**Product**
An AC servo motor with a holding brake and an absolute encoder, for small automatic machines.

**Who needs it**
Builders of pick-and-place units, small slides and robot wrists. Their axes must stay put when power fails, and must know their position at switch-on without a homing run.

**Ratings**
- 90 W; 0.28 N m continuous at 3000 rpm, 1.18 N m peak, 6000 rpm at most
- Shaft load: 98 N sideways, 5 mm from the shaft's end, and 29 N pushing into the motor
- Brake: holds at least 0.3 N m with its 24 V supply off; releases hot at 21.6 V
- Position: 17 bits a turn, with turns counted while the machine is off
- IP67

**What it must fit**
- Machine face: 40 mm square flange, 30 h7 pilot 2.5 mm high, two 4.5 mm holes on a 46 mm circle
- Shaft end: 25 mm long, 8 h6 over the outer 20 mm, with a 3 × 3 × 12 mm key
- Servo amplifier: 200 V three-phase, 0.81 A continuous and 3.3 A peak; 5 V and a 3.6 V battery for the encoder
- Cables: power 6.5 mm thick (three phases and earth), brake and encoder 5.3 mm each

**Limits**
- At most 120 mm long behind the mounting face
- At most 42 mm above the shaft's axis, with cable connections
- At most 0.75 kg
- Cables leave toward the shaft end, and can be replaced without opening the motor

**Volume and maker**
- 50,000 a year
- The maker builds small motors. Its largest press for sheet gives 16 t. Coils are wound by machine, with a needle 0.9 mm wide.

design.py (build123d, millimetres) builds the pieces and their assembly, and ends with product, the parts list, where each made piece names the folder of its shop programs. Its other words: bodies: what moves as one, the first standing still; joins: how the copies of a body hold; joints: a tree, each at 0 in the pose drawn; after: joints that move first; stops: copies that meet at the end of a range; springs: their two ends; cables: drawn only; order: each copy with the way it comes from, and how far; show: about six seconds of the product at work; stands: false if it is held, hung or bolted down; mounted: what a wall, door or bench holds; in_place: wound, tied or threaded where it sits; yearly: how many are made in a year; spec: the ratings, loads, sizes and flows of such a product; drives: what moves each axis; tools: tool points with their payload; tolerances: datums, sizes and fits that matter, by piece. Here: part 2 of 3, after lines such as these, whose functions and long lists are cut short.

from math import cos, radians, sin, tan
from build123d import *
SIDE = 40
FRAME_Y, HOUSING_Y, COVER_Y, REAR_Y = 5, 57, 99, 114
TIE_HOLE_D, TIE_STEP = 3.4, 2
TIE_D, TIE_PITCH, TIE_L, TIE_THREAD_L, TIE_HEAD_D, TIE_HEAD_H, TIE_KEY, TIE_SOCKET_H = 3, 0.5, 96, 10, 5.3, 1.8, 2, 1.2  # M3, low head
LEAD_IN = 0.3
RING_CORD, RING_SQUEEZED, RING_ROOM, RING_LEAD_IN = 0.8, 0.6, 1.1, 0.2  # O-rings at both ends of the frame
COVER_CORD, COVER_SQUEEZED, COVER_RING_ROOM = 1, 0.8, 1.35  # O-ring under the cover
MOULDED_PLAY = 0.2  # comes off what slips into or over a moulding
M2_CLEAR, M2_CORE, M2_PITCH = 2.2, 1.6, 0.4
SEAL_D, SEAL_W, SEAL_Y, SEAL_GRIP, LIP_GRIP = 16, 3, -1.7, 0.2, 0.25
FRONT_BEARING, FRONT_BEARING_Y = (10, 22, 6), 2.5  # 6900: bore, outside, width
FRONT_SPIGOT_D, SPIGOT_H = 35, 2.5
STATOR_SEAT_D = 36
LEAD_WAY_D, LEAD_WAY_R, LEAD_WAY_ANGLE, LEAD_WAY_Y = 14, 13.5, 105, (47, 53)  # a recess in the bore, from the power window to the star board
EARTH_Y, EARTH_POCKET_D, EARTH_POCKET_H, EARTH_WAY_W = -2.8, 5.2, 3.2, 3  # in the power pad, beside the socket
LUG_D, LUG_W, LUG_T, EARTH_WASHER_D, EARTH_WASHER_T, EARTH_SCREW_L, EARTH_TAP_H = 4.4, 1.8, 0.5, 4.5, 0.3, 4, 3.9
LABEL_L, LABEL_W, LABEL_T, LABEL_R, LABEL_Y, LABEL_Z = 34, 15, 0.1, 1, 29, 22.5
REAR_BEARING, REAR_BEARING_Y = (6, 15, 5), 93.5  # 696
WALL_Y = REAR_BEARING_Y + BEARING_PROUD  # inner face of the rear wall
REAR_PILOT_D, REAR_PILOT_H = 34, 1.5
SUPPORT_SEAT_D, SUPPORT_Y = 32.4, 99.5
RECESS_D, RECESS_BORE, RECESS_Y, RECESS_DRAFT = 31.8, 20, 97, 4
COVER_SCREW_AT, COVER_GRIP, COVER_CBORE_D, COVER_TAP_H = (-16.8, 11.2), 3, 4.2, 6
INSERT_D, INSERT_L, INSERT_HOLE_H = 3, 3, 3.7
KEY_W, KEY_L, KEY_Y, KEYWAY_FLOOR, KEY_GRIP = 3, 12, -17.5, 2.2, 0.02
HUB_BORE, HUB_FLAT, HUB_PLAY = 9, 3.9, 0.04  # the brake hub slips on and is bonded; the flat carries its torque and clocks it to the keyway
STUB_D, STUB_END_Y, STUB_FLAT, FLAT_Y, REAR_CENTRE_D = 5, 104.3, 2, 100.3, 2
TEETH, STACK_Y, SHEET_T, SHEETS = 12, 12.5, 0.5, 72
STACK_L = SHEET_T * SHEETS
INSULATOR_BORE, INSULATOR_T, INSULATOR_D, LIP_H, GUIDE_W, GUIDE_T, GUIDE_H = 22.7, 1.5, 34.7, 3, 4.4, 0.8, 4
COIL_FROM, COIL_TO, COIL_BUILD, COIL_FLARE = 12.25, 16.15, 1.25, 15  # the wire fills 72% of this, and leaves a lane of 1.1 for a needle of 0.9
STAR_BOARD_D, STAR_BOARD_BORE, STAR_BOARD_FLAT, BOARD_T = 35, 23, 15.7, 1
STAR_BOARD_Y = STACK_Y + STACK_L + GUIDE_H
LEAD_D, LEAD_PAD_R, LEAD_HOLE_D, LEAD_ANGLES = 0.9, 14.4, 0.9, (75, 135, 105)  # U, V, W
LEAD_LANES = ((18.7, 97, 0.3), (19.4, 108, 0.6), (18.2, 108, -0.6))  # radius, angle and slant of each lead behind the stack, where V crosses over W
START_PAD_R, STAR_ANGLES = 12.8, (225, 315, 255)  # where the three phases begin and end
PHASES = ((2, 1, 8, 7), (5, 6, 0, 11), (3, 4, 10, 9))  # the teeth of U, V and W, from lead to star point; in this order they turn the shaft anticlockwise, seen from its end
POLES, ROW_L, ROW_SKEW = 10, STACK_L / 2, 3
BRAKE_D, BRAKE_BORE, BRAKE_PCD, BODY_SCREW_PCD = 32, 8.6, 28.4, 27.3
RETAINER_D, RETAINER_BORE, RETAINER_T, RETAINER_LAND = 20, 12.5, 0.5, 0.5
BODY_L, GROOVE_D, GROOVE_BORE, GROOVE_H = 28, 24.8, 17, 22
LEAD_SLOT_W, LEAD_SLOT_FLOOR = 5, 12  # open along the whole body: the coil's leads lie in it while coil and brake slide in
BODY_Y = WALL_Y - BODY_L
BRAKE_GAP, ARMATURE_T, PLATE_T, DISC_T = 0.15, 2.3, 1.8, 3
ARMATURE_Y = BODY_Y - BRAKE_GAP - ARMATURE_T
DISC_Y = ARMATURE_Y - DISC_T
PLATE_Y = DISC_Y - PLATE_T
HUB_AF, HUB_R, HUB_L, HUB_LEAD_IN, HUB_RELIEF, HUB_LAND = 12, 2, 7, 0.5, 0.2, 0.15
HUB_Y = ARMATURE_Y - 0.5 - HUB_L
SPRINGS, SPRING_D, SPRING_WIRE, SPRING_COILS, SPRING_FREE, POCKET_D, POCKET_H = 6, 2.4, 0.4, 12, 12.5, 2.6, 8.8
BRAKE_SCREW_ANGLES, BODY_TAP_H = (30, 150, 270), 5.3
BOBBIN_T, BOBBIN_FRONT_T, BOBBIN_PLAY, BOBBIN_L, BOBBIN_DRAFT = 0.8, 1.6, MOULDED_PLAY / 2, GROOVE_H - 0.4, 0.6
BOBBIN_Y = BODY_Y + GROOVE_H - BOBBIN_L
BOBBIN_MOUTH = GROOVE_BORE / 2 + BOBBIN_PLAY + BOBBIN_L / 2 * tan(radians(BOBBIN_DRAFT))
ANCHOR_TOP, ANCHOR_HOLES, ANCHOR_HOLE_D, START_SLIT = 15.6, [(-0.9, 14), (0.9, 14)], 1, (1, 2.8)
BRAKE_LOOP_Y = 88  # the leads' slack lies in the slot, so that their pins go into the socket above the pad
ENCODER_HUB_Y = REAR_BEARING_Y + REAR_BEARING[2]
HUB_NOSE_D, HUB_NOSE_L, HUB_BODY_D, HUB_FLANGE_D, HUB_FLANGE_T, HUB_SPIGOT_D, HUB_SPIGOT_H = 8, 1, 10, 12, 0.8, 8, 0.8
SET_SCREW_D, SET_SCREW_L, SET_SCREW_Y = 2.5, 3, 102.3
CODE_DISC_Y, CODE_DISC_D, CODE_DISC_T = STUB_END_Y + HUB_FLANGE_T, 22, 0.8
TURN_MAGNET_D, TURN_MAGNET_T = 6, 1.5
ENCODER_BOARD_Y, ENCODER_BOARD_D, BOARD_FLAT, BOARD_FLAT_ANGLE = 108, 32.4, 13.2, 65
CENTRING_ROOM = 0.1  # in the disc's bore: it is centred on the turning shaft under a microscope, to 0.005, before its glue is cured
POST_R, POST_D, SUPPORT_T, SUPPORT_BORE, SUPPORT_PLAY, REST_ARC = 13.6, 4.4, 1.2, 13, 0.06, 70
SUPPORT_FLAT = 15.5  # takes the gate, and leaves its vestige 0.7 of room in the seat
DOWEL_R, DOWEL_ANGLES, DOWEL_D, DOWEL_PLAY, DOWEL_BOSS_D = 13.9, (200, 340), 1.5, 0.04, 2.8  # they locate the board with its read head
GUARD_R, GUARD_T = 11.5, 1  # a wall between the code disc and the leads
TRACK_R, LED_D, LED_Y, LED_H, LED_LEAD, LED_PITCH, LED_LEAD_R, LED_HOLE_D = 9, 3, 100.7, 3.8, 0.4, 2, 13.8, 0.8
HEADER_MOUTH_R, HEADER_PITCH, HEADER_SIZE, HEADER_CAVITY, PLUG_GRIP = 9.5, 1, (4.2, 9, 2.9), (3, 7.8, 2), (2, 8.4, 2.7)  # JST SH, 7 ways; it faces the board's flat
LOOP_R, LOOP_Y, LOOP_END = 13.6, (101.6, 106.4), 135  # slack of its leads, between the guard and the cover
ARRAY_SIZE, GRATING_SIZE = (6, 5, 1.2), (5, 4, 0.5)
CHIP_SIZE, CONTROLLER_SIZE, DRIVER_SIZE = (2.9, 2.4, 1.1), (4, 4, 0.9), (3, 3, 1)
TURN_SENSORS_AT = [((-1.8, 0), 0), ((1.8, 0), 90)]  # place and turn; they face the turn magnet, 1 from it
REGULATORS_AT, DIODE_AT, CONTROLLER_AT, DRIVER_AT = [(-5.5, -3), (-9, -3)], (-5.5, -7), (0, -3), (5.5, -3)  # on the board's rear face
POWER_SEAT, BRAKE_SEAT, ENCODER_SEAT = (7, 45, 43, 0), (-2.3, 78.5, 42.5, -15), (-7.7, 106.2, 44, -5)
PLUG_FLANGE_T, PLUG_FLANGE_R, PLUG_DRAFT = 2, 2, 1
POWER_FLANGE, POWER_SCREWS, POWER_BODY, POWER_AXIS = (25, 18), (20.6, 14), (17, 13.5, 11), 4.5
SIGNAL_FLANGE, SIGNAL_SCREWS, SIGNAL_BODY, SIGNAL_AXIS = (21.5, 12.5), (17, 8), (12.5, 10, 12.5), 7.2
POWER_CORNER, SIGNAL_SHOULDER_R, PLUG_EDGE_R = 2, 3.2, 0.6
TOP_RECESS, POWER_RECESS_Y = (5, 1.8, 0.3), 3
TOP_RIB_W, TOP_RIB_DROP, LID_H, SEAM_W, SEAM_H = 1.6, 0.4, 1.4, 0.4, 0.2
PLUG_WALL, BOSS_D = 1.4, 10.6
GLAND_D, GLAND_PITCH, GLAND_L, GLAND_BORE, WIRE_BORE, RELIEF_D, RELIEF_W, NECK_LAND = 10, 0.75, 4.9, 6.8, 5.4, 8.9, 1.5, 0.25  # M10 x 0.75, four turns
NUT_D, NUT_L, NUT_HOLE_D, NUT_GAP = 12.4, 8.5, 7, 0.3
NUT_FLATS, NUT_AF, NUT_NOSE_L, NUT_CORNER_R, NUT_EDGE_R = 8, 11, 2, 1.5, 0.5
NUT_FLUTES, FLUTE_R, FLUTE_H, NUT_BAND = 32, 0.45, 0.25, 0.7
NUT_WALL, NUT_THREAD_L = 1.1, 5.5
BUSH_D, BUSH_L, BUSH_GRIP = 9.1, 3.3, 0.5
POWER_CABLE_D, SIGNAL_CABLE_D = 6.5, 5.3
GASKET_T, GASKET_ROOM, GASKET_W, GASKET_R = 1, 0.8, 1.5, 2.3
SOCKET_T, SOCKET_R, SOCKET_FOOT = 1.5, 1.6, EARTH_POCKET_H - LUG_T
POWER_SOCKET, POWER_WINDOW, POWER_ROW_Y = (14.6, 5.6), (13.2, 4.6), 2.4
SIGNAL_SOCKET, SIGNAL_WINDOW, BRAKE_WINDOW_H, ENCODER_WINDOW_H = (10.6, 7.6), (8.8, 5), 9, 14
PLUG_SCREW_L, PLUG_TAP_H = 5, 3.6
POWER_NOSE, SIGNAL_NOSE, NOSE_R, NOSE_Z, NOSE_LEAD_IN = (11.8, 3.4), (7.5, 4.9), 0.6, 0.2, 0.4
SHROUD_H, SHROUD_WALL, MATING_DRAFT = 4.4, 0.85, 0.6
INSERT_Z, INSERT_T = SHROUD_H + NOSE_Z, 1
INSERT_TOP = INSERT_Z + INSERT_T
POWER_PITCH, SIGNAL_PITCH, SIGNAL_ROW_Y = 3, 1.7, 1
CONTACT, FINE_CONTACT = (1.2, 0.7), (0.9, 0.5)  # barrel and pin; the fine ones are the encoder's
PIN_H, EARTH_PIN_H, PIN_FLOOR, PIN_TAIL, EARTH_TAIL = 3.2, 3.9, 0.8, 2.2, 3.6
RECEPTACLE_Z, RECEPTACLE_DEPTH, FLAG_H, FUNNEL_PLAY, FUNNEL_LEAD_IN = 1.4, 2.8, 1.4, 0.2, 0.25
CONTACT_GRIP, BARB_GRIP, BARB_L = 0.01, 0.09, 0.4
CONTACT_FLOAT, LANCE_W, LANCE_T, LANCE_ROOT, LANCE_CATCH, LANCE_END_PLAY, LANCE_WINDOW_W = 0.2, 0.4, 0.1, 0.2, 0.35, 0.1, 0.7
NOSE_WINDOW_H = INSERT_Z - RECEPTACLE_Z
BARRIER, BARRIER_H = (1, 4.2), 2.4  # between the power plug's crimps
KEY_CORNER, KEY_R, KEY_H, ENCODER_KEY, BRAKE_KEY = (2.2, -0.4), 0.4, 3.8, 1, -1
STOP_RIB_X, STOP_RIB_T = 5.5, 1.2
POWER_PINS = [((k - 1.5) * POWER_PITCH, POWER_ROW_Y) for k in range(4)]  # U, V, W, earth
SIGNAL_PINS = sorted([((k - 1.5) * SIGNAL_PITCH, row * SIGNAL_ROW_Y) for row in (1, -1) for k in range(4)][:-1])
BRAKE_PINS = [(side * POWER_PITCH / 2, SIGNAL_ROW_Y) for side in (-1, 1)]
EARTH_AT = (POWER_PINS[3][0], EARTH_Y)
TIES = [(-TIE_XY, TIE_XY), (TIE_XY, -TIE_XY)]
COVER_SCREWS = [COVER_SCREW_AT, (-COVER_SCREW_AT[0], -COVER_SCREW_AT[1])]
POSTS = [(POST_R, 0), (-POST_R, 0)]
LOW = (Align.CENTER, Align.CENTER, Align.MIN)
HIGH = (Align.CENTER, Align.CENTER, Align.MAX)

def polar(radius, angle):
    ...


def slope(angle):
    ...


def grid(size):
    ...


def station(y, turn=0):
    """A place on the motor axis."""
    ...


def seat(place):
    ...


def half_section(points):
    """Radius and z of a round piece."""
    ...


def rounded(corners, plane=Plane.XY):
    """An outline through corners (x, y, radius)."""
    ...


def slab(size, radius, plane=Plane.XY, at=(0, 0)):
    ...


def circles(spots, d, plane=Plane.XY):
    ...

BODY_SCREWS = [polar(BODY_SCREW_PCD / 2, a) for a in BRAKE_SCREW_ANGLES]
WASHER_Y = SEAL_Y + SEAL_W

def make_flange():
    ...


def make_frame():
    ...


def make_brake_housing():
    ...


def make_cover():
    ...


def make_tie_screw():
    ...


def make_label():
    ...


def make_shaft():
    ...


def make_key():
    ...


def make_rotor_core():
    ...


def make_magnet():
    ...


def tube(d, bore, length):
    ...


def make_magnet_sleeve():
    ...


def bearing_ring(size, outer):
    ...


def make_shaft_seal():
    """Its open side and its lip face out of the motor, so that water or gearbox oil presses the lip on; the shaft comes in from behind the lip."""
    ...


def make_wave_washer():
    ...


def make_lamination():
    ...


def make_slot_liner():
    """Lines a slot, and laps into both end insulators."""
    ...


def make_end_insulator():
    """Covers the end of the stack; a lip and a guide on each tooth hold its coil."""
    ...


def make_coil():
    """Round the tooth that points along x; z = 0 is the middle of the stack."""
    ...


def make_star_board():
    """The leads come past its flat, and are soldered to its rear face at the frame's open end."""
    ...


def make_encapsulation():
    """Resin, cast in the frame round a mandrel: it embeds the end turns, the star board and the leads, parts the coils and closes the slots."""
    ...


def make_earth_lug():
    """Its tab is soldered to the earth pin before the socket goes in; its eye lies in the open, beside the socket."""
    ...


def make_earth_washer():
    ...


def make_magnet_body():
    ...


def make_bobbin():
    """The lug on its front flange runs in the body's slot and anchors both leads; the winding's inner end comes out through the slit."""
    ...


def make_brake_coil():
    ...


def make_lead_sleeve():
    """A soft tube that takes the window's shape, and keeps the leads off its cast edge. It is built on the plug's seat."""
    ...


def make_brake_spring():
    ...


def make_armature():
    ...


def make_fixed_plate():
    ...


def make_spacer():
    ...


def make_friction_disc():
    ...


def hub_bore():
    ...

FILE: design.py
def make_brake_hub():
    with BuildPart() as hub:
        extrude(slab((HUB_AF, HUB_AF), HUB_R), HUB_L - HUB_LEAD_IN)
        extrude(slab([HUB_AF - 2 * HUB_LAND] * 2, HUB_R - HUB_LAND, Plane.XY.offset(HUB_L - HUB_LEAD_IN)), HUB_LEAD_IN, taper=45)
        extrude(hub_bore(), HUB_L, mode=Mode.SUBTRACT)
        Cone(HUB_BORE / 2 + HUB_LAND + HUB_RELIEF, HUB_BORE / 2 + HUB_LAND, HUB_RELIEF, align=LOW, mode=Mode.SUBTRACT)
    return hub.part


def make_bearing_retainer():
    return tube(RETAINER_D, RETAINER_BORE, RETAINER_T)


# ---------------------------------------------------------------- encoder

ENCODER_HUB_L = CODE_DISC_Y + HUB_SPIGOT_H - ENCODER_HUB_Y


def encoder_hub_outline():
    c, flange, face = LEAD_IN, STUB_END_Y - ENCODER_HUB_Y, CODE_DISC_Y - ENCODER_HUB_Y
    return [(HUB_NOSE_D / 2, 0), (HUB_BODY_D / 2, HUB_NOSE_L), (HUB_BODY_D / 2, flange), (HUB_FLANGE_D / 2, flange), (HUB_FLANGE_D / 2, face),
            (HUB_SPIGOT_D / 2, face), (HUB_SPIGOT_D / 2, ENCODER_HUB_L - c), (HUB_SPIGOT_D / 2 - c, ENCODER_HUB_L)]


def make_encoder_hub():
    c, pocket, floor = LEAD_IN, TURN_MAGNET_D / 2 + 0.05, ENCODER_HUB_L - TURN_MAGNET_T
    with BuildPart() as hub:
        revolve(half_section([*encoder_hub_outline(), (pocket, ENCODER_HUB_L), (pocket, floor), (STUB_D / 2, floor), (STUB_D / 2, c), (STUB_D / 2 + c, 0)]), Axis.Z)
        extrude(circles([(SET_SCREW_Y - ENCODER_HUB_Y, 0)], SET_SCREW_D, Plane.ZX), HUB_BODY_D, mode=Mode.SUBTRACT)
    return hub.part


def make_code_disc():
    return tube(CODE_DISC_D, HUB_SPIGOT_D + CENTRING_ROOM, CODE_DISC_T)


def make_turn_magnet():
    with BuildPart() as magnet:
        Cylinder(TURN_MAGNET_D / 2, TURN_MAGNET_T, align=LOW)
        chamfer(magnet.edges().filter_by(GeomType.CIRCLE), 0.15)
    return magnet.part


SUPPORT_H = ENCODER_BOARD_Y - SUPPORT_Y
DOWELS = [polar(DOWEL_R, a) for a in DOWEL_ANGLES]


def make_encoder_support():
    r, tower_h, lean = (SUPPORT_SEAT_D - SUPPORT_PLAY) / 2, 3.8, (SUPPORT_H - SUPPORT_T) * slope(0.75)
    with BuildPart() as support:
        add(tube(2 * r, SUPPORT_BORE, SUPPORT_T))
        split(bisect_by=Plane.XZ.offset(SUPPORT_FLAT), keep=Keep.BOTTOM)
        with BuildSketch(Plane.XY.offset(SUPPORT_T)) as rests:
            Circle(r - 0.1)
            Circle(POST_R + 0.8, mode=Mode.SUBTRACT)
            Rectangle(SIDE, 2 * r * sin(radians(REST_ARC / 2)), mode=Mode.INTERSECT)
            with Locations(*POSTS):
                Circle(POST_D / 2 - 0.05)
            with Locations(*DOWELS):
                Circle(DOWEL_BOSS_D / 2)
        extrude(amount=SUPPORT_H - SUPPORT_T, taper=0.75)
        revolve(half_section([(GUARD_R, SUPPORT_T), (GUARD_R + GUARD_T, SUPPORT_T), (GUARD_R + GUARD_T - lean, SUPPORT_H), (GUARD_R + lean, SUPPORT_H)]), Axis.Z, 180)
        with Locations(*[(*at, SUPPORT_H) for at in DOWELS]):
            Cylinder((DOWEL_D - DOWEL_PLAY) / 2, BOARD_T + LEAD_IN, align=LOW)
        chamfer(support.edges().group_by(Axis.Z)[-1], LEAD_IN)
        with Locations(*POSTS):
            Cone(M2_CLEAR / 2 + SUPPORT_H * slope(0.6), M2_CLEAR / 2, SUPPORT_H, align=LOW, mode=Mode.SUBTRACT)
        with BuildSketch(Plane.XY.offset(SUPPORT_T)):
            with Locations((0, -TRACK_R)):
                Circle(LED_D / 2 + 0.9)
                Circle((LED_D + MOULDED_PLAY) / 2, mode=Mode.SUBTRACT)
                Rectangle(LED_PITCH + 0.6, LED_D, align=(Align.CENTER, Align.MAX), mode=Mode.SUBTRACT)
        extrude(amount=tower_h - SUPPORT_T)
    return support.part


def make_led():
    """Can and lens; its leads are formed to run round the code disc into the board."""
    reach, rise = LED_LEAD_R - TRACK_R, ENCODER_BOARD_Y + BOARD_T + 0.5 - LED_Y
    with BuildPart() as led:
        revolve(rounded([(0, 0, 0), (LED_D / 2, 0, 0), (LED_D / 2, LED_H, 1.2), (0, LED_H, 0)], Plane.XZ), Axis.Z)
        for x in (-LED_PITCH / 2, LED_PITCH / 2):
            t = LED_LEAD / 2
            lead = [(0, 0.4, 0), (-reach - t, 0.4, 0.8), (-reach - t, rise, 0), (t - reach, rise, 0), (t - reach, 0.4 + LED_LEAD, 0.4), (0, 0.4 + LED_LEAD, 0)]
            extrude(rounded(lead, Plane.YZ.offset(x)), t, both=True)
    return led.part


def block(size):
    with BuildPart() as chip:
        Box(*size, align=HIGH)
    return chip.part


def make_encoder_board():
    with BuildPart() as board:
        with BuildSketch():
            Circle(ENCODER_BOARD_D / 2)
            with PolarLocations(BOARD_FLAT, 1, BOARD_FLAT_ANGLE):
                Rectangle(SIDE, SIDE, align=(Align.MIN, Align.CENTER), mode=Mode.SUBTRACT)
            with Locations(*POSTS):
                Circle(M2_CLEAR / 2, mode=Mode.SUBTRACT)
            with Locations((-LED_PITCH / 2, -LED_LEAD_R), (LED_PITCH / 2, -LED_LEAD_R)):
                Circle(LED_HOLE_D / 2, mode=Mode.SUBTRACT)
            with Locations(*DOWELS):
                Circle(DOWEL_D / 2, mode=Mode.SUBTRACT)
        extrude(amount=BOARD_T)
    return board.part


def make_header():
    """The mouth is at x = 0; z = 0 is the middle of its height."""
    with BuildPart() as header:
        Box(*HEADER_SIZE, align=(Align.MAX, Align.CENTER, Align.CENTER))
        Box(*HEADER_CAVITY, align=(Align.MAX, Align.CENTER, Align.CENTER), mode=Mode.SUBTRACT)
    return header.part


def make_harness_plug():
    with BuildPart() as plug:
        Box(HEADER_CAVITY[0], *[v + CONTACT_GRIP for v in HEADER_CAVITY[1:]], align=(Align.MAX, Align.CENTER, Align.CENTER))
        Box(*PLUG_GRIP, align=(Align.MIN, Align.CENTER, Align.CENTER))
    return plug.part


# ---------------------------------------------------------------- plugs

def plug_room(body):
    return body[0] - 2 * PLUG_WALL, body[1] - 2 * PLUG_WALL


def gasket_size(body, play=0):
    return [v + 2 * (GASKET_W + play) for v in plug_room(body)]


def neck_plane(flange, axis):
    """Where the gland's neck begins; z runs out along the cable."""
    return Plane((0, -flange[1] / 2, axis), x_dir=(1, 0, 0), z_dir=(0, -1, 0))


def gland_neck():
    # A connector maker moulds this thread; here it is cut after moulding
    r, c, land, start = GLAND_D / 2, 0.5, BOSS_D / 2 - 0.1, NECK_LAND + RELIEF_W
    with BuildPart() as neck:
        revolve(half_section([(0, 0), (land, 0), (land, NECK_LAND), (RELIEF_D / 2, NECK_LAND), (RELIEF_D / 2, start), (r, start), (r, GLAND_L - c), (r - c, GLAND_L), (0, GLAND_L)]), Axis.Z)
    return neck.part


def cable_way(depth):
    lean = slope(PLUG_DRAFT)
    with BuildPart() as way:
        revolve(half_section([(0, GLAND_L), (GLAND_BORE / 2, GLAND_L), (GLAND_BORE / 2 - GLAND_L * lean, 0), (WIRE_BORE / 2, 0), (WIRE_BORE / 2 - depth * lean, -depth), (0, -depth)]), Axis.Z)
    return way.part


def plug_hollow(room, screws, body):
    """Room for the wires, seats of insert and gasket, and the screw holes."""
    with BuildPart() as hollow:
        add(room)
        extrude(slab(plug_room(body), 1), INSERT_TOP, taper=MATING_DRAFT)
        extrude(slab(gasket_size(body, 0.1), GASKET_R + 0.1), GASKET_ROOM)
        extrude(circles(grid(screws), M2_CLEAR), PLUG_FLANGE_T)
    return hollow.part


def plug_shell(hood, hollow, flange, body, axis, recess_y=0):
    neck, gap = neck_plane(flange, axis), (flange[1] - body[1]) / 2
    foot = BOSS_D / 2 + axis * slope(PLUG_DRAFT)
    with BuildPart() as shell:
        extrude(slab(flange, PLUG_FLANGE_R), PLUG_FLANGE_T)
        fillet(shell.edges().group_by(Axis.Z)[-1], 0.4)
        add(hood)
        with BuildSketch(neck):
            with BuildLine():
                Polyline((-BOSS_D / 2, 0), (-foot, 1 - axis), (foot, 1 - axis), (BOSS_D / 2, 0))
                ThreePointArc((BOSS_D / 2, 0), (0, BOSS_D / 2), (-BOSS_D / 2, 0))
            make_face()
        extrude(amount=-gap - PLUG_WALL)
        with Locations(neck):
            add(gland_neck())
            add(cable_way(gap + PLUG_WALL + 1), mode=Mode.SUBTRACT)
        add(hollow, mode=Mode.SUBTRACT)
        extrude(slab(TOP_RECESS, 0.3, Plane.XY.offset(body[2]), (0, recess_y)), -TOP_RECESS[2], mode=Mode.SUBTRACT)
    return shell.part


def hood(outline, height, shoulder_r=0):
    with BuildPart() as part:
        extrude(outline, height, taper=PLUG_DRAFT)
        if shoulder_r:
            fillet(part.edges().group_by(Axis.Z)[-1].filter_by(Axis.Y), shoulder_r)
    return part.part


def shroud_size(nose):
    return [v + MOULDED_PLAY + 2 * SHROUD_WALL for v in nose]


POWER_INSERT_FRONT = POWER_ROW_Y - shroud_size(POWER_NOSE)[1] / 2


def power_hollow():
    """Two ribs stand in front of the insert."""
    w, l = plug_room(POWER_BODY)
    with BuildPart() as hollow:
        add(plug_hollow(hood(slab((w - 0.6, l - 0.6), 1.5), POWER_BODY[2] - PLUG_WALL), POWER_SCREWS, POWER_BODY))
        with BuildSketch(Plane.XY.offset(POWER_BODY[2])):
            with Locations(*[(side * (STOP_RIB_X + PLUG_WALL), POWER_INSERT_FRONT - MOULDED_PLAY / 2 - STOP_RIB_T / 2) for side in (-1, 1)]):
                RectangleRounded(2 * PLUG_WALL, STOP_RIB_T, 0.4)
        extrude(amount=GASKET_ROOM - POWER_BODY[2], taper=MATING_DRAFT, mode=Mode.SUBTRACT)
    return hollow.part


def signal_hollow():
    w, l = plug_room(SIGNAL_BODY)
    room = hood(rounded([(*p, 0) for p in grid((w - 0.7, l - 0.7))]), SIGNAL_BODY[2] - PLUG_WALL, SIGNAL_SHOULDER_R - PLUG_WALL)
    return plug_hollow(room, SIGNAL_SCREWS, SIGNAL_BODY)


def make_power_plug_shell():
    """The lid shows as a step round the top, with a rib that runs on to the gland."""
    w, l, c, lid = POWER_BODY[0] / 2, POWER_BODY[1] / 2, POWER_CORNER, POWER_BODY[2] - LID_H
    outline = lambda k, z: rounded([(c - w + k / 2, k - l, 0), (w - c - k / 2, k - l, 0), (w - k, c - l + k / 2, 0), (w - k, l - k, 1.5), (k - w, l - k, 1.5), (k - w, c - l + k / 2, 0)], Plane.XY.offset(z))
    with BuildPart() as outside:
        extrude(outline(0, 1), lid - 1, taper=PLUG_DRAFT)
        extrude(outline((lid - 1) * slope(PLUG_DRAFT) + SEAM_H, lid), LID_H, taper=PLUG_DRAFT)
        fillet(outside.edges().group_by(Axis.Z)[-1], PLUG_EDGE_R)
        with Locations((0, -POWER_FLANGE[1] / 2, POWER_BODY[2] - TOP_RIB_DROP)):
            Box(TOP_RIB_W, POWER_FLANGE[1] / 2 - l + PLUG_WALL, LID_H, align=(Align.CENTER, Align.MIN, Align.MAX))
    return plug_shell(outside.part, power_hollow(), POWER_FLANGE, POWER_BODY, POWER_AXIS, POWER_RECESS_Y)


def make_signal_plug_shell():
    """A seam runs down the middle of each side."""
    with BuildPart() as outside:
        add(hood(rounded([(*p, 0) for p in grid(SIGNAL_BODY)], Plane.XY.offset(1)), SIGNAL_BODY[2] - 1, SIGNAL_SHOULDER_R))
        ends = outside.faces().sort_by(Axis.Y)
        fillet([e for f in (ends[0], ends[-1]) for e in f.edges() if e.center().Z > 1.1], PLUG_EDGE_R)
        with BuildSketch(Plane.XY.offset(1)):
            with Locations(*[(side * SIGNAL_BODY[0] / 2, 0) for side in (-1, 1)]):
                Rectangle(2 * SEAM_H, SEAM_W)
        extrude(amount=SIGNAL_BODY[2], taper=-PLUG_DRAFT, mode=Mode.SUBTRACT)
    return plug_shell(outside.part, signal_hollow(), SIGNAL_FLANGE, SIGNAL_BODY, SIGNAL_AXIS)


def key_post(key, height, play=0):
    """The key fills the front corner of the shroud on that side, and reaches into the middle of its wall."""
    (x, y), (w, l) = (KEY_CORNER[0] - play, KEY_CORNER[1] + play), [(v + MOULDED_PLAY + SHROUD_WALL) / 2 for v in SIGNAL_NOSE]
    with BuildPart() as post:
        extrude(slab((w - x, y + l), KEY_R, Plane.XY.offset(height), (key * (w + x) / 2, (y - l) / 2)), -height, taper=-MATING_DRAFT)
    return post.part


def pin_cavities(pins, contact):
    with BuildPart() as cavities:
        extrude(circles(pins, contact[1] + 0.05), -PIN_FLOOR)
        extrude(circles(pins, contact[0], Plane.XY.offset(-PIN_FLOOR)), PIN_FLOOR - SOCKET_FOOT)
    return cavities.part


def socket(size, window, nose, centre, pins, contact, key=0):
    mouth = [v + MOULDED_PLAY for v in nose]
    with BuildPart() as body:
        extrude(slab(shroud_size(nose), NOSE_R + SHROUD_WALL, at=centre), SHROUD_H, taper=MATING_DRAFT)
        extrude(slab(mouth, NOSE_R, Plane.XY.offset(SHROUD_H), centre), -SHROUD_H, taper=MATING_DRAFT, mode=Mode.SUBTRACT)
        chamfer(body.faces().sort_by(Axis.Z)[-1].inner_wires()[0].edges(), LEAD_IN)
        if key:
            add(key_post(key, KEY_H))
        extrude(slab([v - MOULDED_PLAY for v in size], SOCKET_R, at=centre), -SOCKET_T)
        extrude(slab([v - 2 * MOULDED_PLAY for v in window], SOCKET_R, at=centre), -SOCKET_FOOT)
        add(pin_cavities(pins, contact), mode=Mode.SUBTRACT)
    return body.part


def make_power_socket():
    return socket(POWER_SOCKET, POWER_WINDOW, POWER_NOSE, (0, POWER_ROW_Y), POWER_PINS, CONTACT)


def make_brake_socket():
    return socket(SIGNAL_SOCKET, SIGNAL_WINDOW, SIGNAL_NOSE, (0, 0), BRAKE_PINS, CONTACT, BRAKE_KEY)


def make_signal_socket():
    return socket(SIGNAL_SOCKET, SIGNAL_WINDOW, SIGNAL_NOSE, (0, 0), SIGNAL_PINS, FINE_CONTACT, ENCODER_KEY)


def receptacle_cavities(pins, contact):
    with BuildPart() as cavities:
        extrude(circles(pins, contact[0] + CONTACT_FLOAT, Plane.XY.offset(RECEPTACLE_Z)), INSERT_TOP - RECEPTACLE_Z)
    return cavities.part


def cavity_floors(pins):
    """Where the receptacles stand; y points to the side of the nose that has their window."""
    return [Pos(x, y, RECEPTACLE_Z) * Rot(0, 0, 0 if y > 0 else 180) for x, y in pins]


def plug_insert(plate, nose, centre, pins, contact, key=0):
    hole, c = (contact[1] + FUNNEL_PLAY) / 2, FUNNEL_LEAD_IN
    with BuildPart() as insert:
        extrude(slab(nose, NOSE_R, Plane.XY.offset(INSERT_Z), centre), NOSE_Z - INSERT_Z, taper=MATING_DRAFT)
        chamfer(insert.edges().group_by(Axis.Z)[0], NOSE_LEAD_IN)
        if key:
            add(key_post(key, INSERT_Z, MOULDED_PLAY), mode=Mode.SUBTRACT)
        with Locations(*cavity_floors(pins)):
            Box(LANCE_WINDOW_W, nose[1], NOSE_WINDOW_H, align=(Align.CENTER, Align.MIN, Align.MIN), mode=Mode.SUBTRACT)
        extrude(plate, INSERT_T)
        add(receptacle_cavities(pins, contact), mode=Mode.SUBTRACT)
        with Locations(*[(*at, NOSE_Z) for at in pins]):
            Cylinder(hole, RECEPTACLE_Z, align=LOW, mode=Mode.SUBTRACT)
            Cone(hole + c, hole, 2 * c, align=LOW, mode=Mode.SUBTRACT)
    return insert.part


def insert_size(body):
    return [v - 2 * INSERT_TOP * slope(MATING_DRAFT) - MOULDED_PLAY for v in plug_room(body)]


def make_power_insert():
    w, l = insert_size(POWER_BODY)
    plate = slab((w, l / 2 - POWER_INSERT_FRONT), 1, Plane.XY.offset(INSERT_Z), (0, (l / 2 + POWER_INSERT_FRONT) / 2))
    with BuildPart() as insert:
        add(plug_insert(plate, POWER_NOSE, (0, POWER_ROW_Y), POWER_PINS, CONTACT))
        with BuildSketch(Plane.XY.offset(INSERT_TOP)):
            with Locations((0, POWER_ROW_Y)), GridLocations(POWER_PITCH, 0, 3, 1):
                RectangleRounded(*BARRIER, 0.3)
        extrude(amount=BARRIER_H, taper=MATING_DRAFT)
    return insert.part


def make_brake_insert():
    return plug_insert(slab(insert_size(SIGNAL_BODY), 1, Plane.XY.offset(INSERT_Z)), SIGNAL_NOSE, (0, 0), BRAKE_PINS, CONTACT, BRAKE_KEY)


def make_signal_insert():
    return plug_insert(slab(insert_size(SIGNAL_BODY), 1, Plane.XY.offset(INSERT_Z)), SIGNAL_NOSE, (0, 0), SIGNAL_PINS, FINE_CONTACT, ENCODER_KEY)


def plug_gasket(body):
    size = gasket_size(body)
    with BuildPart() as gasket:
        extrude(slab(size, GASKET_R), GASKET_T)
        extrude(slab([v - 2 * GASKET_W for v in size], GASKET_R - GASKET_W), GASKET_T, mode=Mode.SUBTRACT)
    return gasket.part


def make_power_gasket():
    return plug_gasket(POWER_BODY)


def make_signal_gasket():
    return plug_gasket(SIGNAL_BODY)

def nut_bore(thread_d):
    core, floor = (GLAND_D - GLAND_PITCH) / 2, NUT_L - NUT_WALL
    return [(NUT_HOLE_D / 2, NUT_L), (NUT_HOLE_D / 2, floor), (core - 0.04, floor), (core, NUT_THREAD_L), (thread_d / 2, NUT_THREAD_L), (thread_d / 2, 0)]


def make_gland_nut():
    """Fluted for the fingers, with an eight-sided nose for a spanner."""
    r, grip = NUT_D / 2, NUT_L - NUT_NOSE_L
    with BuildPart() as nut:
        with BuildSketch(Plane.XY.offset(grip)) as nose:
            RegularPolygon(NUT_AF / 2, NUT_FLATS, major_radius=False)
            fillet(nose.vertices(), NUT_CORNER_R)
        extrude(amount=NUT_NOSE_L)
        fillet(nut.edges().group_by(Axis.Z)[-1], NUT_EDGE_R)
        revolve(half_section([(0, 0), (r, 0), (r - grip * slope(1), grip), (0, grip)]), Axis.Z)
        revolve(half_section([(0, NUT_L), *nut_bore(GLAND_D), (0, 0)]), Axis.Z, mode=Mode.SUBTRACT)
        with PolarLocations(r + FLUTE_R - FLUTE_H, NUT_FLUTES, 180 / NUT_FLUTES):
            with Locations(Pos(0, 0, NUT_BAND) * Rot(0, -1, 0)):
                Cylinder(FLUTE_R, NUT_L, align=LOW, mode=Mode.SUBTRACT)
    return nut.part


def make_power_bush():
    return tube(BUSH_D, POWER_CABLE_D - BUSH_GRIP, BUSH_L)


def make_signal_bush():
    return tube(BUSH_D, SIGNAL_CABLE_D - BUSH_GRIP, BUSH_L)


def contact_pin(contact, height, tail=0):
    """Its barrel takes the lead; it is pushed in from below as far as the socket's floor, and its barb keeps it there."""
    r, pin = (contact[0] + CONTACT_GRIP) / 2, contact[1] / 2
    with BuildPart() as part:
        revolve(half_section([(0, -PIN_TAIL), (r, -PIN_TAIL), (r, -PIN_FLOOR), (pin, -PIN_FLOOR), (pin, height - LEAD_IN), (pin / 2, height), (0, height)]), Axis.Z)
        with Locations((0, 0, -(PIN_FLOOR + PIN_TAIL) / 2)):
            Cone((contact[0] + BARB_GRIP) / 2, contact[0] / 2, BARB_L, align=LOW)
        if tail:
            Cylinder(pin, tail, align=HIGH)
    return part.part


def make_pin():
    return contact_pin(CONTACT, PIN_H)


def make_earth_pin():
    return contact_pin(CONTACT, EARTH_PIN_H, EARTH_TAIL)


def make_encoder_pin():
    return contact_pin(FINE_CONTACT, PIN_H)


def contact_receptacle(contact, top):
    """It is pushed in from above as far as the funnel, where its lance snaps out."""
    r, tip, end = contact[0] / 2, (contact[0] + CONTACT_FLOAT) / 2 + LANCE_CATCH, NOSE_WINDOW_H - LANCE_END_PLAY
    with BuildPart() as part:
        Cylinder(r, top - RECEPTACLE_Z, align=LOW)
        with BuildSketch(Plane.YZ):
            Polygon((r - LANCE_T, LANCE_ROOT), (r, LANCE_ROOT), (tip, end), (tip - LANCE_T, end), align=None)
        extrude(amount=LANCE_W / 2, both=True)
        Cylinder(contact[1] / 2, RECEPTACLE_DEPTH, align=LOW, mode=Mode.SUBTRACT)
    return part.part


def make_receptacle():
    """Its crimp stands above the insert, and takes the core from the side."""
    return contact_receptacle(CONTACT, INSERT_TOP + FLAG_H)


def make_encoder_receptacle():
    return contact_receptacle(FINE_CONTACT, INSERT_TOP)


# ---------------------------------------------------------------- standard parts

def screw(d, length, head_d, head_h, key_af, edge_r):
    with BuildPart() as part:
        Cylinder(d / 2, length, align=HIGH)
        chamfer(part.edges().sort_by(Axis.Z)[0], 0.12 * d)
        revolve(rounded([(0, 0, 0), (head_d / 2, 0, 0), (head_d / 2, head_h, edge_r), (0, head_h, 0)], Plane.XZ), Axis.Z)
        with BuildSketch(Plane.XY.offset(head_h)):
            RegularPolygon(key_af / 2, 6, major_radius=False)
        extrude(amount=-0.55 * head_h, mode=Mode.SUBTRACT)
    return part.part


def cap_screw_m2(length):
    return screw(2, length, 3.8, 2, 1.5, 0.2)


def make_set_screw():
    with BuildPart() as part:
        Cylinder(SET_SCREW_D / 2, SET_SCREW_L, align=HIGH)
        chamfer(part.edges().sort_by(Axis.Z)[0], 0.3)
        with BuildSketch():
            RegularPolygon(0.65, 6, major_radius=False)
        extrude(amount=-1.2, mode=Mode.SUBTRACT)
    return part.part


def make_threaded_insert():
    with BuildPart() as part:
        Cylinder(INSERT_D / 2, INSERT_L, align=HIGH)
        Cylinder(1, INSERT_L, align=HIGH, mode=Mode.SUBTRACT)
    return part.part


def o_ring(bore, cord=RING_CORD):
    with BuildPart() as ring:
        Torus((bore + cord) / 2, cord / 2)
    return ring.part


# ---------------------------------------------------------------- assembly

POWER, BRAKE, ENCODER = seat(POWER_SEAT), seat(BRAKE_SEAT), seat(ENCODER_SEAT)
SIGNALS = [BRAKE, ENCODER]
FLIP = Rot(180, 0, 0)
POWER_NECK = POWER * Location(neck_plane(POWER_FLANGE, POWER_AXIS))
SIGNAL_NECKS = [place * Location(neck_plane(SIGNAL_FLANGE, SIGNAL_AXIS)) for place in SIGNALS]
POWER_CONTACTS, BRAKE_CONTACTS, ENCODER_CONTACTS = [[place * Pos(*at) for at in pins] for place, pins in ((POWER, POWER_PINS), (BRAKE, BRAKE_PINS), (ENCODER, SIGNAL_PINS))]
PLUG_SCREWS = [place * Pos(*at) for place, size in ((POWER, POWER_SCREWS), (BRAKE, SIGNAL_SCREWS), (ENCODER, SIGNAL_SCREWS)) for at in grid(size)]
BUSH_Z = NUT_GAP + NUT_L - NUT_WALL - BUSH_L
EARTH = POWER * Pos(*EARTH_AT, -EARTH_POCKET_H)
HEADER = station(ENCODER_BOARD_Y + BOARD_T + HEADER_SIZE[2] / 2, BOARD_FLAT_ANGLE) * Pos(HEADER_MOUTH_R, 0)

if __name__ == "__main__":
    lamination, liner, insulator, coil = make_lamination(), make_slot_liner(), make_end_insulator(), make_coil()
    core, magnet, spring, spacer = make_rotor_core(), make_magnet(), make_brake_spring(), make_spacer()
    shell, gasket, bush, fine_pin, fine_receptacle = make_signal_plug_shell(), make_signal_gasket(), make_signal_bush(), make_encoder_pin(), make_encoder_receptacle()
    nut, pin, receptacle, threaded_insert, tie_screw = make_gland_nut(), make_pin(), make_receptacle(), make_threaded_insert(), make_tie_screw()
    m2 = {length: cap_screw_m2(length) for length in (EARTH_SCREW_L, PLUG_SCREW_L, 8, 12, 14)}
    chip = block(CHIP_SIZE)
    assembly = Compound(children=[
        station(0) * make_flange(),  # Flange-1
        station(FRAME_Y) * make_frame(),  # Frame-1
        station(HOUSING_Y) * make_brake_housing(),  # Brake housing-1
        station(COVER_Y) * make_cover(),  # Encoder cover-1
        Location(Plane((SIDE / 2, LABEL_Y, LABEL_Z), x_dir=(0, 1, 0), z_dir=(1, 0, 0))) * make_label(),  # Label-1
        *[station(COVER_Y - TIE_STEP) * Pos(*at) * tie_screw for at in TIES],  # Tie screw
        *[station(COVER_Y + COVER_GRIP) * Pos(*at) * m2[8] for at in COVER_SCREWS],  # Cover screw
        station(FRAME_Y + RING_ROOM / 2) * o_ring(FRONT_SPIGOT_D),  # Flange O-ring-1
        station(HOUSING_Y - RING_ROOM / 2) * o_ring(STATOR_SEAT_D),  # Housing O-ring-1
        station(COVER_Y + COVER_SQUEEZED / 2) * o_ring(REAR_PILOT_D, COVER_CORD),  # Cover O-ring-1
        station(SEAL_Y) * make_shaft_seal(),  # Shaft seal-1
        station(WASHER_Y) * make_wave_washer(),  # Wave washer-1
        station(FRONT_BEARING_Y) * bearing_ring(FRONT_BEARING, True),  # Front bearing outer ring-1
        station(FRONT_BEARING_Y) * bearing_ring(FRONT_BEARING, False),  # Front bearing inner ring-1
        station(REAR_BEARING_Y) * bearing_ring(REAR_BEARING, True),  # Rear bearing outer ring-1
        station(REAR_BEARING_Y) * bearing_ring(REAR_BEARING, False),  # Rear bearing inner ring-1
        station(WALL_Y - RETAINER_T) * make_bearing_retainer(),  # Bearing retainer-1
        station(0) * make_shaft(),  # Shaft-1
        station(KEY_Y) * Pos(KEYWAY_FLOOR, 0) * Rot(0, 90, 0) * make_key(),  # Key-1
        *[station(STACK_Y + row * ROW_L, row * ROW_SKEW) * core for row in (0, 1)],  # Rotor core
        *[station(STACK_Y + row * ROW_L + 0.1, row * ROW_SKEW + k * 360 / POLES) * magnet for row in (0, 1) for k in range(POLES)],  # Rotor magnet
        station(STACK_Y) * make_magnet_sleeve(),  # Magnet sleeve-1
        *[station(STACK_Y + k * SHEET_T) * lamination for k in range(SHEETS)],  # Stator lamination
        *[station(STACK_Y - INSULATOR_T, k * 360 / TEETH) * liner for k in range(TEETH)],  # Slot liner
        *[place * insulator for place in (station(STACK_Y) * FLIP, station(STACK_Y + STACK_L))],  # End insulator
        *[station(STACK_Y + STACK_L / 2, k * 360 / TEETH) * coil for k in range(TEETH)],  # Stator coil
        station(STAR_BOARD_Y) * make_star_board(),  # Star board-1
        station(0) * make_encapsulation(),  # Encapsulation-1
        EARTH * make_earth_lug(),  # Earth lug-1
        EARTH * Pos(0, 0, LUG_T) * make_earth_washer(),  # Earth lock washer-1
        EARTH * Pos(0, 0, LUG_T + EARTH_WASHER_T) * m2[EARTH_SCREW_L],  # Earth screw-1
        station(BODY_Y) * make_magnet_body(),  # Brake magnet body-1
        station(BOBBIN_Y) * make_bobbin(),  # Brake bobbin-1
        station(BOBBIN_Y + BOBBIN_FRONT_T) * make_brake_coil(),  # Brake coil-1
        *[station(BODY_Y - BRAKE_GAP, k * 360 / SPRINGS) * Pos(BRAKE_PCD / 2, 0) * spring for k in range(SPRINGS)],  # Brake spring
        station(ARMATURE_Y) * make_armature(),  # Brake armature-1
        station(DISC_Y) * make_friction_disc(),  # Friction disc-1
        station(HUB_Y) * make_brake_hub(),  # Brake hub-1
        station(PLATE_Y) * make_fixed_plate(),  # Brake plate-1
        *[station(DISC_Y, a) * Pos(BRAKE_PCD / 2, 0) * spacer for a in BRAKE_SCREW_ANGLES],  # Brake spacer
        *[station(PLATE_Y, a) * Pos(BRAKE_PCD / 2, 0) * FLIP * m2[12] for a in BRAKE_SCREW_ANGLES],  # Brake plate screw
        *[station(RECESS_Y) * Pos(*at) * m2[8] for at in BODY_SCREWS],  # Brake mounting screw
        station(ENCODER_HUB_Y) * make_encoder_hub(),  # Encoder hub-1
        station(SET_SCREW_Y) * Pos(0, STUB_FLAT + SET_SCREW_L) * Rot(-90, 0, 0) * make_set_screw(),  # Set screw-1
        station(CODE_DISC_Y) * make_code_disc(),  # Code disc-1
        station(ENCODER_HUB_Y + ENCODER_HUB_L - TURN_MAGNET_T) * make_turn_magnet(),  # Turn magnet-1
        station(SUPPORT_Y) * make_encoder_support(),  # Encoder support-1
        station(LED_Y) * Pos(0, -TRACK_R) * make_led(),  # Encoder LED-1
        station(ENCODER_BOARD_Y) * make_encoder_board(),  # Encoder board-1
        station(ENCODER_BOARD_Y) * Pos(0, -TRACK_R) * block(ARRAY_SIZE),  # Photodiode array-1
        station(ENCODER_BOARD_Y - ARRAY_SIZE[2]) * Pos(0, -TRACK_R) * block(GRATING_SIZE),  # Fixed grating-1
        *[station(ENCODER_BOARD_Y) * Pos(*at) * Rot(0, 0, turn) * chip for at, turn in TURN_SENSORS_AT],  # Turn sensor
        station(ENCODER_BOARD_Y + BOARD_T + CONTROLLER_SIZE[2]) * Pos(*CONTROLLER_AT) * block(CONTROLLER_SIZE),  # Encoder controller-1
        *[station(ENCODER_BOARD_Y + BOARD_T + CHIP_SIZE[2]) * Pos(*at) * chip for at in REGULATORS_AT],  # Encoder regulator
        station(ENCODER_BOARD_Y + BOARD_T + CHIP_SIZE[2]) * Pos(*DIODE_AT) * chip,  # Supply diode-1
        station(ENCODER_BOARD_Y + BOARD_T + DRIVER_SIZE[2]) * Pos(*DRIVER_AT) * block(DRIVER_SIZE),  # Line driver-1
        *[station(ENCODER_BOARD_Y + BOARD_T) * Pos(*at) * m2[14] for at in POSTS],  # Encoder screw
        HEADER * make_header(),  # Encoder header-1
        HEADER * make_harness_plug(),  # Harness plug-1
        POWER * make_power_socket(),  # Power socket-1
        POWER * make_power_gasket(),  # Power gasket-1
        POWER * make_power_insert(),  # Power plug insert-1
        POWER * make_power_plug_shell(),  # Power plug shell-1
        POWER_NECK * Pos(0, 0, BUSH_Z) * make_power_bush(),  # Power bush-1
        BRAKE * make_lead_sleeve(),  # Lead sleeve-1
        BRAKE * make_brake_socket(),  # Brake socket-1
        BRAKE * make_brake_insert(),  # Brake plug insert-1
        ENCODER * make_signal_socket(),  # Signal socket-1
        ENCODER * make_signal_insert(),  # Signal plug insert-1
        *[place * gasket for place in SIGNALS],  # Signal gasket
        *[place * shell for place in SIGNALS],  # Signal plug shell
        *[place * Pos(0, 0, BUSH_Z) * bush for place in SIGNAL_NECKS],  # Signal bush
        *[place * Pos(0, 0, NUT_GAP) * nut for place in (POWER_NECK, *SIGNAL_NECKS)],  # Gland nut
        *[place * pin for place in POWER_CONTACTS[:3] + BRAKE_CONTACTS],  # Contact pin
        POWER_CONTACTS[3] * make_earth_pin(),  # Earth pin-1
        *[place * fine_pin for place in ENCODER_CONTACTS],  # Encoder pin
        *[place * floor * receptacle for place, pins in ((POWER, POWER_PINS), (BRAKE, BRAKE_PINS)) for floor in cavity_floors(pins)],  # Contact receptacle
        *[ENCODER * floor * fine_receptacle for floor in cavity_floors(SIGNAL_PINS)],  # Encoder receptacle
        *[ENCODER * Pos(*at) * threaded_insert for at in grid(SIGNAL_SCREWS)],  # Threaded insert
        *[place * Pos(0, 0, PLUG_FLANGE_T) * m2[PLUG_SCREW_L] for place in PLUG_SCREWS],  # Plug screw
    ])


def spot(place, *at):
    return [round(v, 2) for v in (place * Pos(*at)).position]


def way(place, *direction):
    return [round(v, 3) for v in (place * Pos(*direction)).position - place.position]


def copies(name, count, first=1):
    return [f"{name}-{k}" for k in range(first, first + count)]


def made(folder, material, finish, **more):
    return {"folder": folder, "material": material, "finish": finish, **more}


def bought(name, material, finish, grams, **more):
    return {"bought": name, "material": material, "finish": finish, "grams": grams, **more}


def thread(male, d, pitch, start, end):
    return {"male": male, "d": d, "pitch": pitch, "from": start, "to": end}


def gland_thread(flange, axis):
    neck = Location(neck_plane(flange, axis))
    return [thread(True, GLAND_D, GLAND_PITCH, spot(neck, 0, 0, NECK_LAND + RELIEF_W), spot(neck, 0, 0, GLAND_L))]


def cable(d, finish, *points):
    return {"d": d, "finish": finish, "through": [["housing", at, direction] for at, direction in points]}


def via(place, at, direction):
    """A point of a cable and its direction there."""
    return spot(place, *at), way(place, *direction)


def jacket(d, neck, *points):
    """A cable from its gland outward, as far as it is cut off."""
    return cable(d, "black rubber", via(neck, (0, 0, 0.5), (0, 0, 1)), via(neck, (0, 0, NUT_GAP + NUT_L), (0, 0, 1)), *points)


def power_core(k, colour):
    """From the jacket through the neck to the crimp of its receptacle."""
    x, y = POWER_PINS[k]
    lane, crimp = (x / 3, 0.7 if k in (1, 2) else -0.5), INSERT_TOP + FLAG_H / 2
    return cable(1.3, colour, via(POWER_NECK, (*lane, 0.5), (0, 0, -1)), via(POWER_NECK, (*lane, -2.8), (0, 0, -1)),
                 via(POWER, (0.7 * x, POWER_INSERT_FRONT - 2, crimp - 0.4), (x / 6, 1, 0.4)), via(POWER, (x, y - CONTACT[0] / 2, crimp), (0, 1, 0)))


def brake_core(pin):
    x, y = pin
    return cable(1.1, "yellow plastic", via(SIGNAL_NECKS[0], (x / 2, 0, 0.5), (0, 0, -1)), via(BRAKE, (x, y - CONTACT[0] / 2, INSERT_TOP + FLAG_H / 2), (0, 1, 0)))


def encoder_core(pin, colour):
    x, y = pin
    return cable(0.7, colour, via(SIGNAL_NECKS[1], (x / 2, 0.9 + y / 2, 0.5), (0, 0, -1)), via(ENCODER, (0.8 * x, y - 2.2, INSERT_TOP + 2.4 + y / 2), (x / 10, 1, 0)), via(ENCODER, (x, y, INSERT_TOP), (0, 0, -1)))


def on_ring(radius, angle, y, along):
    """A point on a circle about the motor axis; along: its direction outward, round and rearward."""
    return via(station(y, angle), (radius, 0, 0), along)


def phase_lead(k, colour):
    """From the socket's pin down the window, back along the lead way, between two coil guides and past the star board's flat to its rear face."""
    radius, angle, slant = LEAD_LANES[k]
    turn, behind = (LEAD_ANGLES[k] - LEAD_WAY_ANGLE) * TEETH / 360, STAR_BOARD_Y + BOARD_T + LEAD_D / 2
    fan = lambda degrees: LEAD_WAY_ANGLE + degrees * turn
    return cable(LEAD_D, colour, via(POWER, (*POWER_PINS[k], -PIN_TAIL), (0, 0, -1)), on_ring(radius, angle, STACK_Y + STACK_L + 1, (-0.4, slant, 1)),
                 on_ring(16.6, fan(4.5), STAR_BOARD_Y, (-0.5, 0, 1)), on_ring(STAR_BOARD_FLAT + 0.2, fan(7), behind + 0.1, (-1, turn, 0.2)), on_ring(LEAD_PAD_R, LEAD_ANGLES[k], behind, (-0.2, turn, 0)))


def winding_links(k):
    """Start, crossovers and end of one phase; the long crossover runs in a sleeve in front of the coils."""
    a, b, c, d = [tooth * 360 / TEETH for tooth in PHASES[k]]
    rear, front, middle = STAR_BOARD_Y - 0.8, STACK_Y - GUIDE_H, (COIL_FROM + COIL_TO) / 2
    toward = lambda start, end: 1 if (end - start) % 360 <= 180 else -1
    to_board = lambda coil, hole: cable(0.25, "copper", on_ring(START_PAD_R, coil + 9 * toward(coil, hole), rear - 0.5, (0, toward(coil, hole), 0.6)), on_ring(START_PAD_R, hole, STAR_BOARD_Y, (0, 0, 1)))
    beside = lambda p, q: cable(0.25, "copper", on_ring(middle, p + 8 * toward(p, q), rear, (0, toward(p, q), 0)), on_ring(middle, q - 8 * toward(p, q), rear, (0, toward(p, q), 0)))
    sense, lane = toward(b, c), middle + 0.55 * k
    span = sense * (c - b) % 360
    across = cable(0.5, "white plastic", on_ring(lane, b, front + 0.8, (0, sense, -0.5)),
                   *[on_ring(lane, b + sense * t, front, (0, sense, 0)) for t in range(15, round(span) - 14, 15)], on_ring(lane, c, front + 0.8, (0, sense, 0.5)))
    return [to_board(a, LEAD_ANGLES[k]), beside(a, b), across, beside(c, d), to_board(d, STAR_ANGLES[k])]


def brake_lead(k):
    """From the socket's pin down the window, round a loop in the magnet body's slot and forward into the bobbin's anchor."""
    (x, y), lane, axial = ANCHOR_HOLES[1 - k], 1 - 1.1 * k, lambda at, direction: via(station(0), at, direction)
    high, low, turn = (0.8 + lane, BRAKE_D / 2 - 1), (lane - 1.8, LEAD_SLOT_FLOOR + 1), BRAKE_LOOP_Y + 1.1 * k
    return cable(LEAD_D, "yellow plastic", via(BRAKE, (*BRAKE_PINS[k], -PIN_TAIL), (0, 0, -1)), axial((high[0], BRAKE_D / 2 + 1, BRAKE_SEAT[1] - 0.2), (0, -1, 0)),
                 axial((*high, BRAKE_SEAT[1] + 2.4), (0, 0, 1)), axial((*high, turn), (0, 0, 1)), axial(((high[0] + low[0]) / 2, (high[1] + low[1]) / 2, turn + 1.8), (-1, -0.85, 0)),
                 axial((*low, turn), (0, 0, -1)), axial((*low, BRAKE_SEAT[1]), (0, 0, -1)), axial((x, y, BOBBIN_Y + BOBBIN_FRONT_T + 1), (0, 0, -1)), axial((x, y, BOBBIN_Y), (0, 0, -1)))


def coil_end(k):
    """From a lead's end in the anchor through the bobbin's slit to the first or the last layer."""
    layer, front = (BOBBIN_MOUTH + BOBBIN_T + 0.4, GROOVE_D / 2 - 0.6)[k], station(BOBBIN_Y)
    x, y = ANCHOR_HOLES[k]
    return cable(0.16, "copper", via(front, (x, y, 0), (0, -1, -0.4)), via(front, (x / 4, layer + 0.7, -0.1), (0, -1, 0.2)), via(front, (x / 4, layer, BOBBIN_FRONT_T), (0, 0, 1)))


def encoder_lead(k, colour):
    """From the socket's pin round a loop outside the guard, whose slack lets the cover stand off for plugging, and past the board's flat into the harness plug."""
    pin = SIGNAL_PINS[k]
    across, lane, nested = (k - 3) * HEADER_PITCH, LOOP_R + 0.65 * (k % 4), 0.65 * (k // 4)
    out, back = LOOP_Y[1] - nested, LOOP_Y[0] + nested
    loop = [on_ring(lane, 95, out, (0, 1, 0)), on_ring(lane, LOOP_END - 10, out, (0, 1, 0)), on_ring(lane, LOOP_END - 4 * nested, (out + back) / 2, (0, 0, -1)),
            on_ring(lane, LOOP_END - 10, back, (0, -1, 0)), on_ring(lane, 95, back, (0, -1, 0))]
    return cable(0.6, colour, via(ENCODER, (*pin, -PIN_TAIL), (0, 0, -1)), via(ENCODER, (*pin, -PIN_TAIL - 3.5), (0, 0, -1)), *loop,
                 via(HEADER, (5.3, across + 0.3, -2.6), (-0.3, 0, 1)), via(HEADER, (PLUG_GRIP[0], across, 0), (-1, 0, 0)))


def stacked(names):
    return [{"put": [name], "from": REAR, "travel": 5} for name in names]


def put(names, side, travel):
    return {"put": [names] if isinstance(names, str) else names, "from": side, "travel": travel}


FRONT, REAR, UP, DOWN = [0, -1, 0], [0, 1, 0], [0, 0, 1], [0, 0, -1]
LAMINATIONS = copies("Stator lamination", SHEETS)
COILS, LINERS, MAGNETS = copies("Stator coil", TEETH), copies("Slot liner", TEETH), copies("Rotor magnet", 2 * POLES)
TURN_SENSORS, REAR_CHIPS = copies("Turn sensor", 2), ["Encoder controller-1", *copies("Encoder regulator", 2), "Supply diode-1", "Line driver-1"]
PLUGS = {  # socket, its pins, insert, its receptacles; kind and copy of shell, gasket and bush; the gland
    "power": ("Power socket-1", [*copies("Contact pin", 3), "Earth pin-1"], "Power plug insert-1", copies("Contact receptacle", 4), "Power", 1, POWER_NECK),
    "brake": ("Brake socket-1", copies("Contact pin", 2, 4), "Brake plug insert-1", copies("Contact receptacle", 2, 5), "Signal", 1, SIGNAL_NECKS[0]),
    "encoder": ("Signal socket-1", copies("Encoder pin", len(SIGNAL_PINS)), "Signal plug insert-1", copies("Encoder receptacle", len(SIGNAL_PINS)), "Signal", 2, SIGNAL_NECKS[1])}
BLACK = "#17181a plastic"
POWER_COLOURS = ["red plastic", "white plastic", "black plastic", "green plastic"]  # U, V, W, earth
ENCODER_COLOURS = ["red plastic", "black plastic", "brown plastic", "blue plastic", "#e890b0 plastic", "#7040a0 plastic", "grey plastic"]  # 5 V, 0 V, data pair, battery pair, shield


def socket_steps(name, *more):
    body, pins = PLUGS[name][:2]
    return {"group": f"{name} socket", "steps": [{"put": [body]}, put(pins, DOWN, 8), *more]}


def plug_steps(k, name):
    _, _, insert, receptacles, kind, n, neck = PLUGS[name]
    out = way(neck, 0, 0, 1)
    return [
        {"group": f"{name} insert", "steps": [{"put": [insert]}, put(receptacles, UP, 8)]},
        {"group": f"{name} plug", "steps": [{"put": [f"{kind} plug shell-{n}"]}, put(f"@{name} insert", DOWN, 10), put(f"{kind} gasket-{n}", DOWN, 5),
                                            put(f"{kind} bush-{n}", out, 8), put(f"Gland nut-{k + 1}", out, 12)]},
        put(f"@{name} plug", UP, 25),
        put(copies("Plug screw", 4, 4 * k + 1), UP, 22)]


def plug_joins(body, pins, insert, receptacles, kind, n, _):
    """Each gasket is self-adhesive, and stays in its plug."""
    return [*[[name, body, "press"] for name in pins], *[[name, insert, "snap"] for name in receptacles],
            *[[name, f"{kind} plug shell-{n}", "glue"] for name in (insert, f"{kind} gasket-{n}")]]


product = {
    "name": "AC servo motor, 40 mm flange, 90 W, with holding brake and absolute encoder",
    "yearly": 50000,
    "pieces": {
        "Flange": made("flange", "aluminium A380", "aluminium", threads=[thread(False, TIE_D, TIE_PITCH, [*at, FRAME_Y], [*at, 0]) for at in TIES]),
        "Frame": made("frame", "aluminium 6063-T6", "#141416 paint"),
        "Brake housing": made("brake_housing", "aluminium A380", "#8d8d86 metal"),
        "Encoder cover": made("encoder_cover", "PBT-GF30 V0", BLACK),
        "Label": made("label", "PET", "#d2d2cf plastic"),
        "Shaft": made("shaft", "steel C45", "steel"),
        "Rotor core": made("rotor_core", "sintered steel", "steel"),
        "Magnet sleeve": made("magnet_sleeve", "stainless steel 304", "stainless steel"),
        "Stator lamination": made("stator_lamination", "electrical steel M400-50A", "steel"),  # the strip comes coated with an insulating bonding varnish
        "End insulator": made("end_insulator", "PPS-GF40", "#d9cfb4 plastic"),
        "Star board": made("star_board", "FR4", "green"),
        "Bearing retainer": made("bearing_retainer", "spring steel", "blackened steel", flexible=True),
        "Brake magnet body": made("brake_magnet_body", "sintered steel", "blackened steel"),  # soft magnetic iron powder
        "Brake bobbin": made("brake_bobbin", "PA6-GF30", "#d9cfb4 plastic"),
        "Brake spring": made("brake_spring", "spring steel", "steel"),
        "Brake armature": made("brake_armature", "steel DC01", "nickel"),
        "Brake plate": made("brake_plate", "steel DC01", "nickel"),
        "Brake spacer": made("brake_spacer", "cold-heading steel C10C", "zinc steel"),
        "Friction disc": made("friction_disc", "bakelite", "#4a3b2c plastic"),  # phenolic friction compound
        "Brake hub": made("brake_hub", "sintered steel", "steel"),
        "Encoder hub": made("encoder_hub", "brass C360", "brass"),
        "Encoder support": made("encoder_support", "PPS-GF40", "#d9cfb4 plastic"),
        "Encoder board": made("encoder_board", "FR4", "green"),
        "Power socket": made("power_socket", "PBT-GF30 V0", BLACK),
        "Power gasket": made("power_gasket", "rubber NBR", "black rubber"),
        "Power plug insert": made("power_plug_insert", "PBT-GF30 V0", BLACK),
        "Power plug shell": made("power_plug_shell", "PBT-GF30 V0", BLACK, threads=gland_thread(POWER_FLANGE, POWER_AXIS)),
        "Power bush": made("power_bush", "rubber NBR", "black rubber"),
        "Brake socket": made("brake_socket", "PBT-GF30 V0", BLACK),
        "Brake plug insert": made("brake_plug_insert", "PBT-GF30 V0", BLACK),
        "Signal socket": made("signal_socket", "PBT-GF30 V0", BLACK),
        "Signal gasket": made("signal_gasket", "rubber NBR", "black rubber"),
        "Signal plug insert": made("signal_plug_insert", "PBT-GF30 V0", BLACK),
        "Signal plug shell": made("signal_plug_shell", "PBT-GF30 V0", BLACK, threads=gland_thread(SIGNAL_FLANGE, SIGNAL_AXIS)),
        "Signal bush": made("signal_bush", "rubber NBR", "grey rubber"),
        "Gland nut": made("gland_nut", "PA6-GF30", BLACK, threads=[thread(False, GLAND_D, GLAND_PITCH, [0, 0, 0], [0, 0, NUT_THREAD_L])]),
        "Tie screw": made("tie_screw", "bolt steel 23MnB4", "blackened steel", threads=[thread(True, TIE_D, TIE_PITCH, [0, 0, TIE_THREAD_L - TIE_L], [0, 0, -TIE_L])]),
        "Cover screw": {"bought": "ISO4762 M2x8", "finish": "blackened steel"},
        "Plug screw": {"bought": "ISO4762 M2x5", "finish": "blackened steel"},
        "Earth screw": {"bought": "ISO4762 M2x4"},
        "Brake plate screw": {"bought": "ISO4762 M2x12"},
        "Brake mounting screw": {"bought": "ISO4762 M2x8"},
        "Encoder screw": {"bought": "ISO4762 M2x14"},
        "Set screw": {"bought": "ISO4026 M2.5x3"},
        "Threaded insert": {"bought": "INSERT M2x3"},
        "Turn magnet": {"bought": "MAGNET 6x1.5"},  # magnetised across its diameter
        "Flange O-ring": {"bought": "ORING 35x0.8"},
        "Housing O-ring": {"bought": "ORING 36x0.8"},
        "Cover O-ring": {"bought": "ORING 34x1"},
        "Front bearing outer ring": {"bought": "BEARING 6900"},
        "Front bearing inner ring": {"bought": "BEARING 6900"},
        "Rear bearing outer ring": {"bought": "BEARING 696"},
        "Rear bearing inner ring": {"bought": "BEARING 696"},
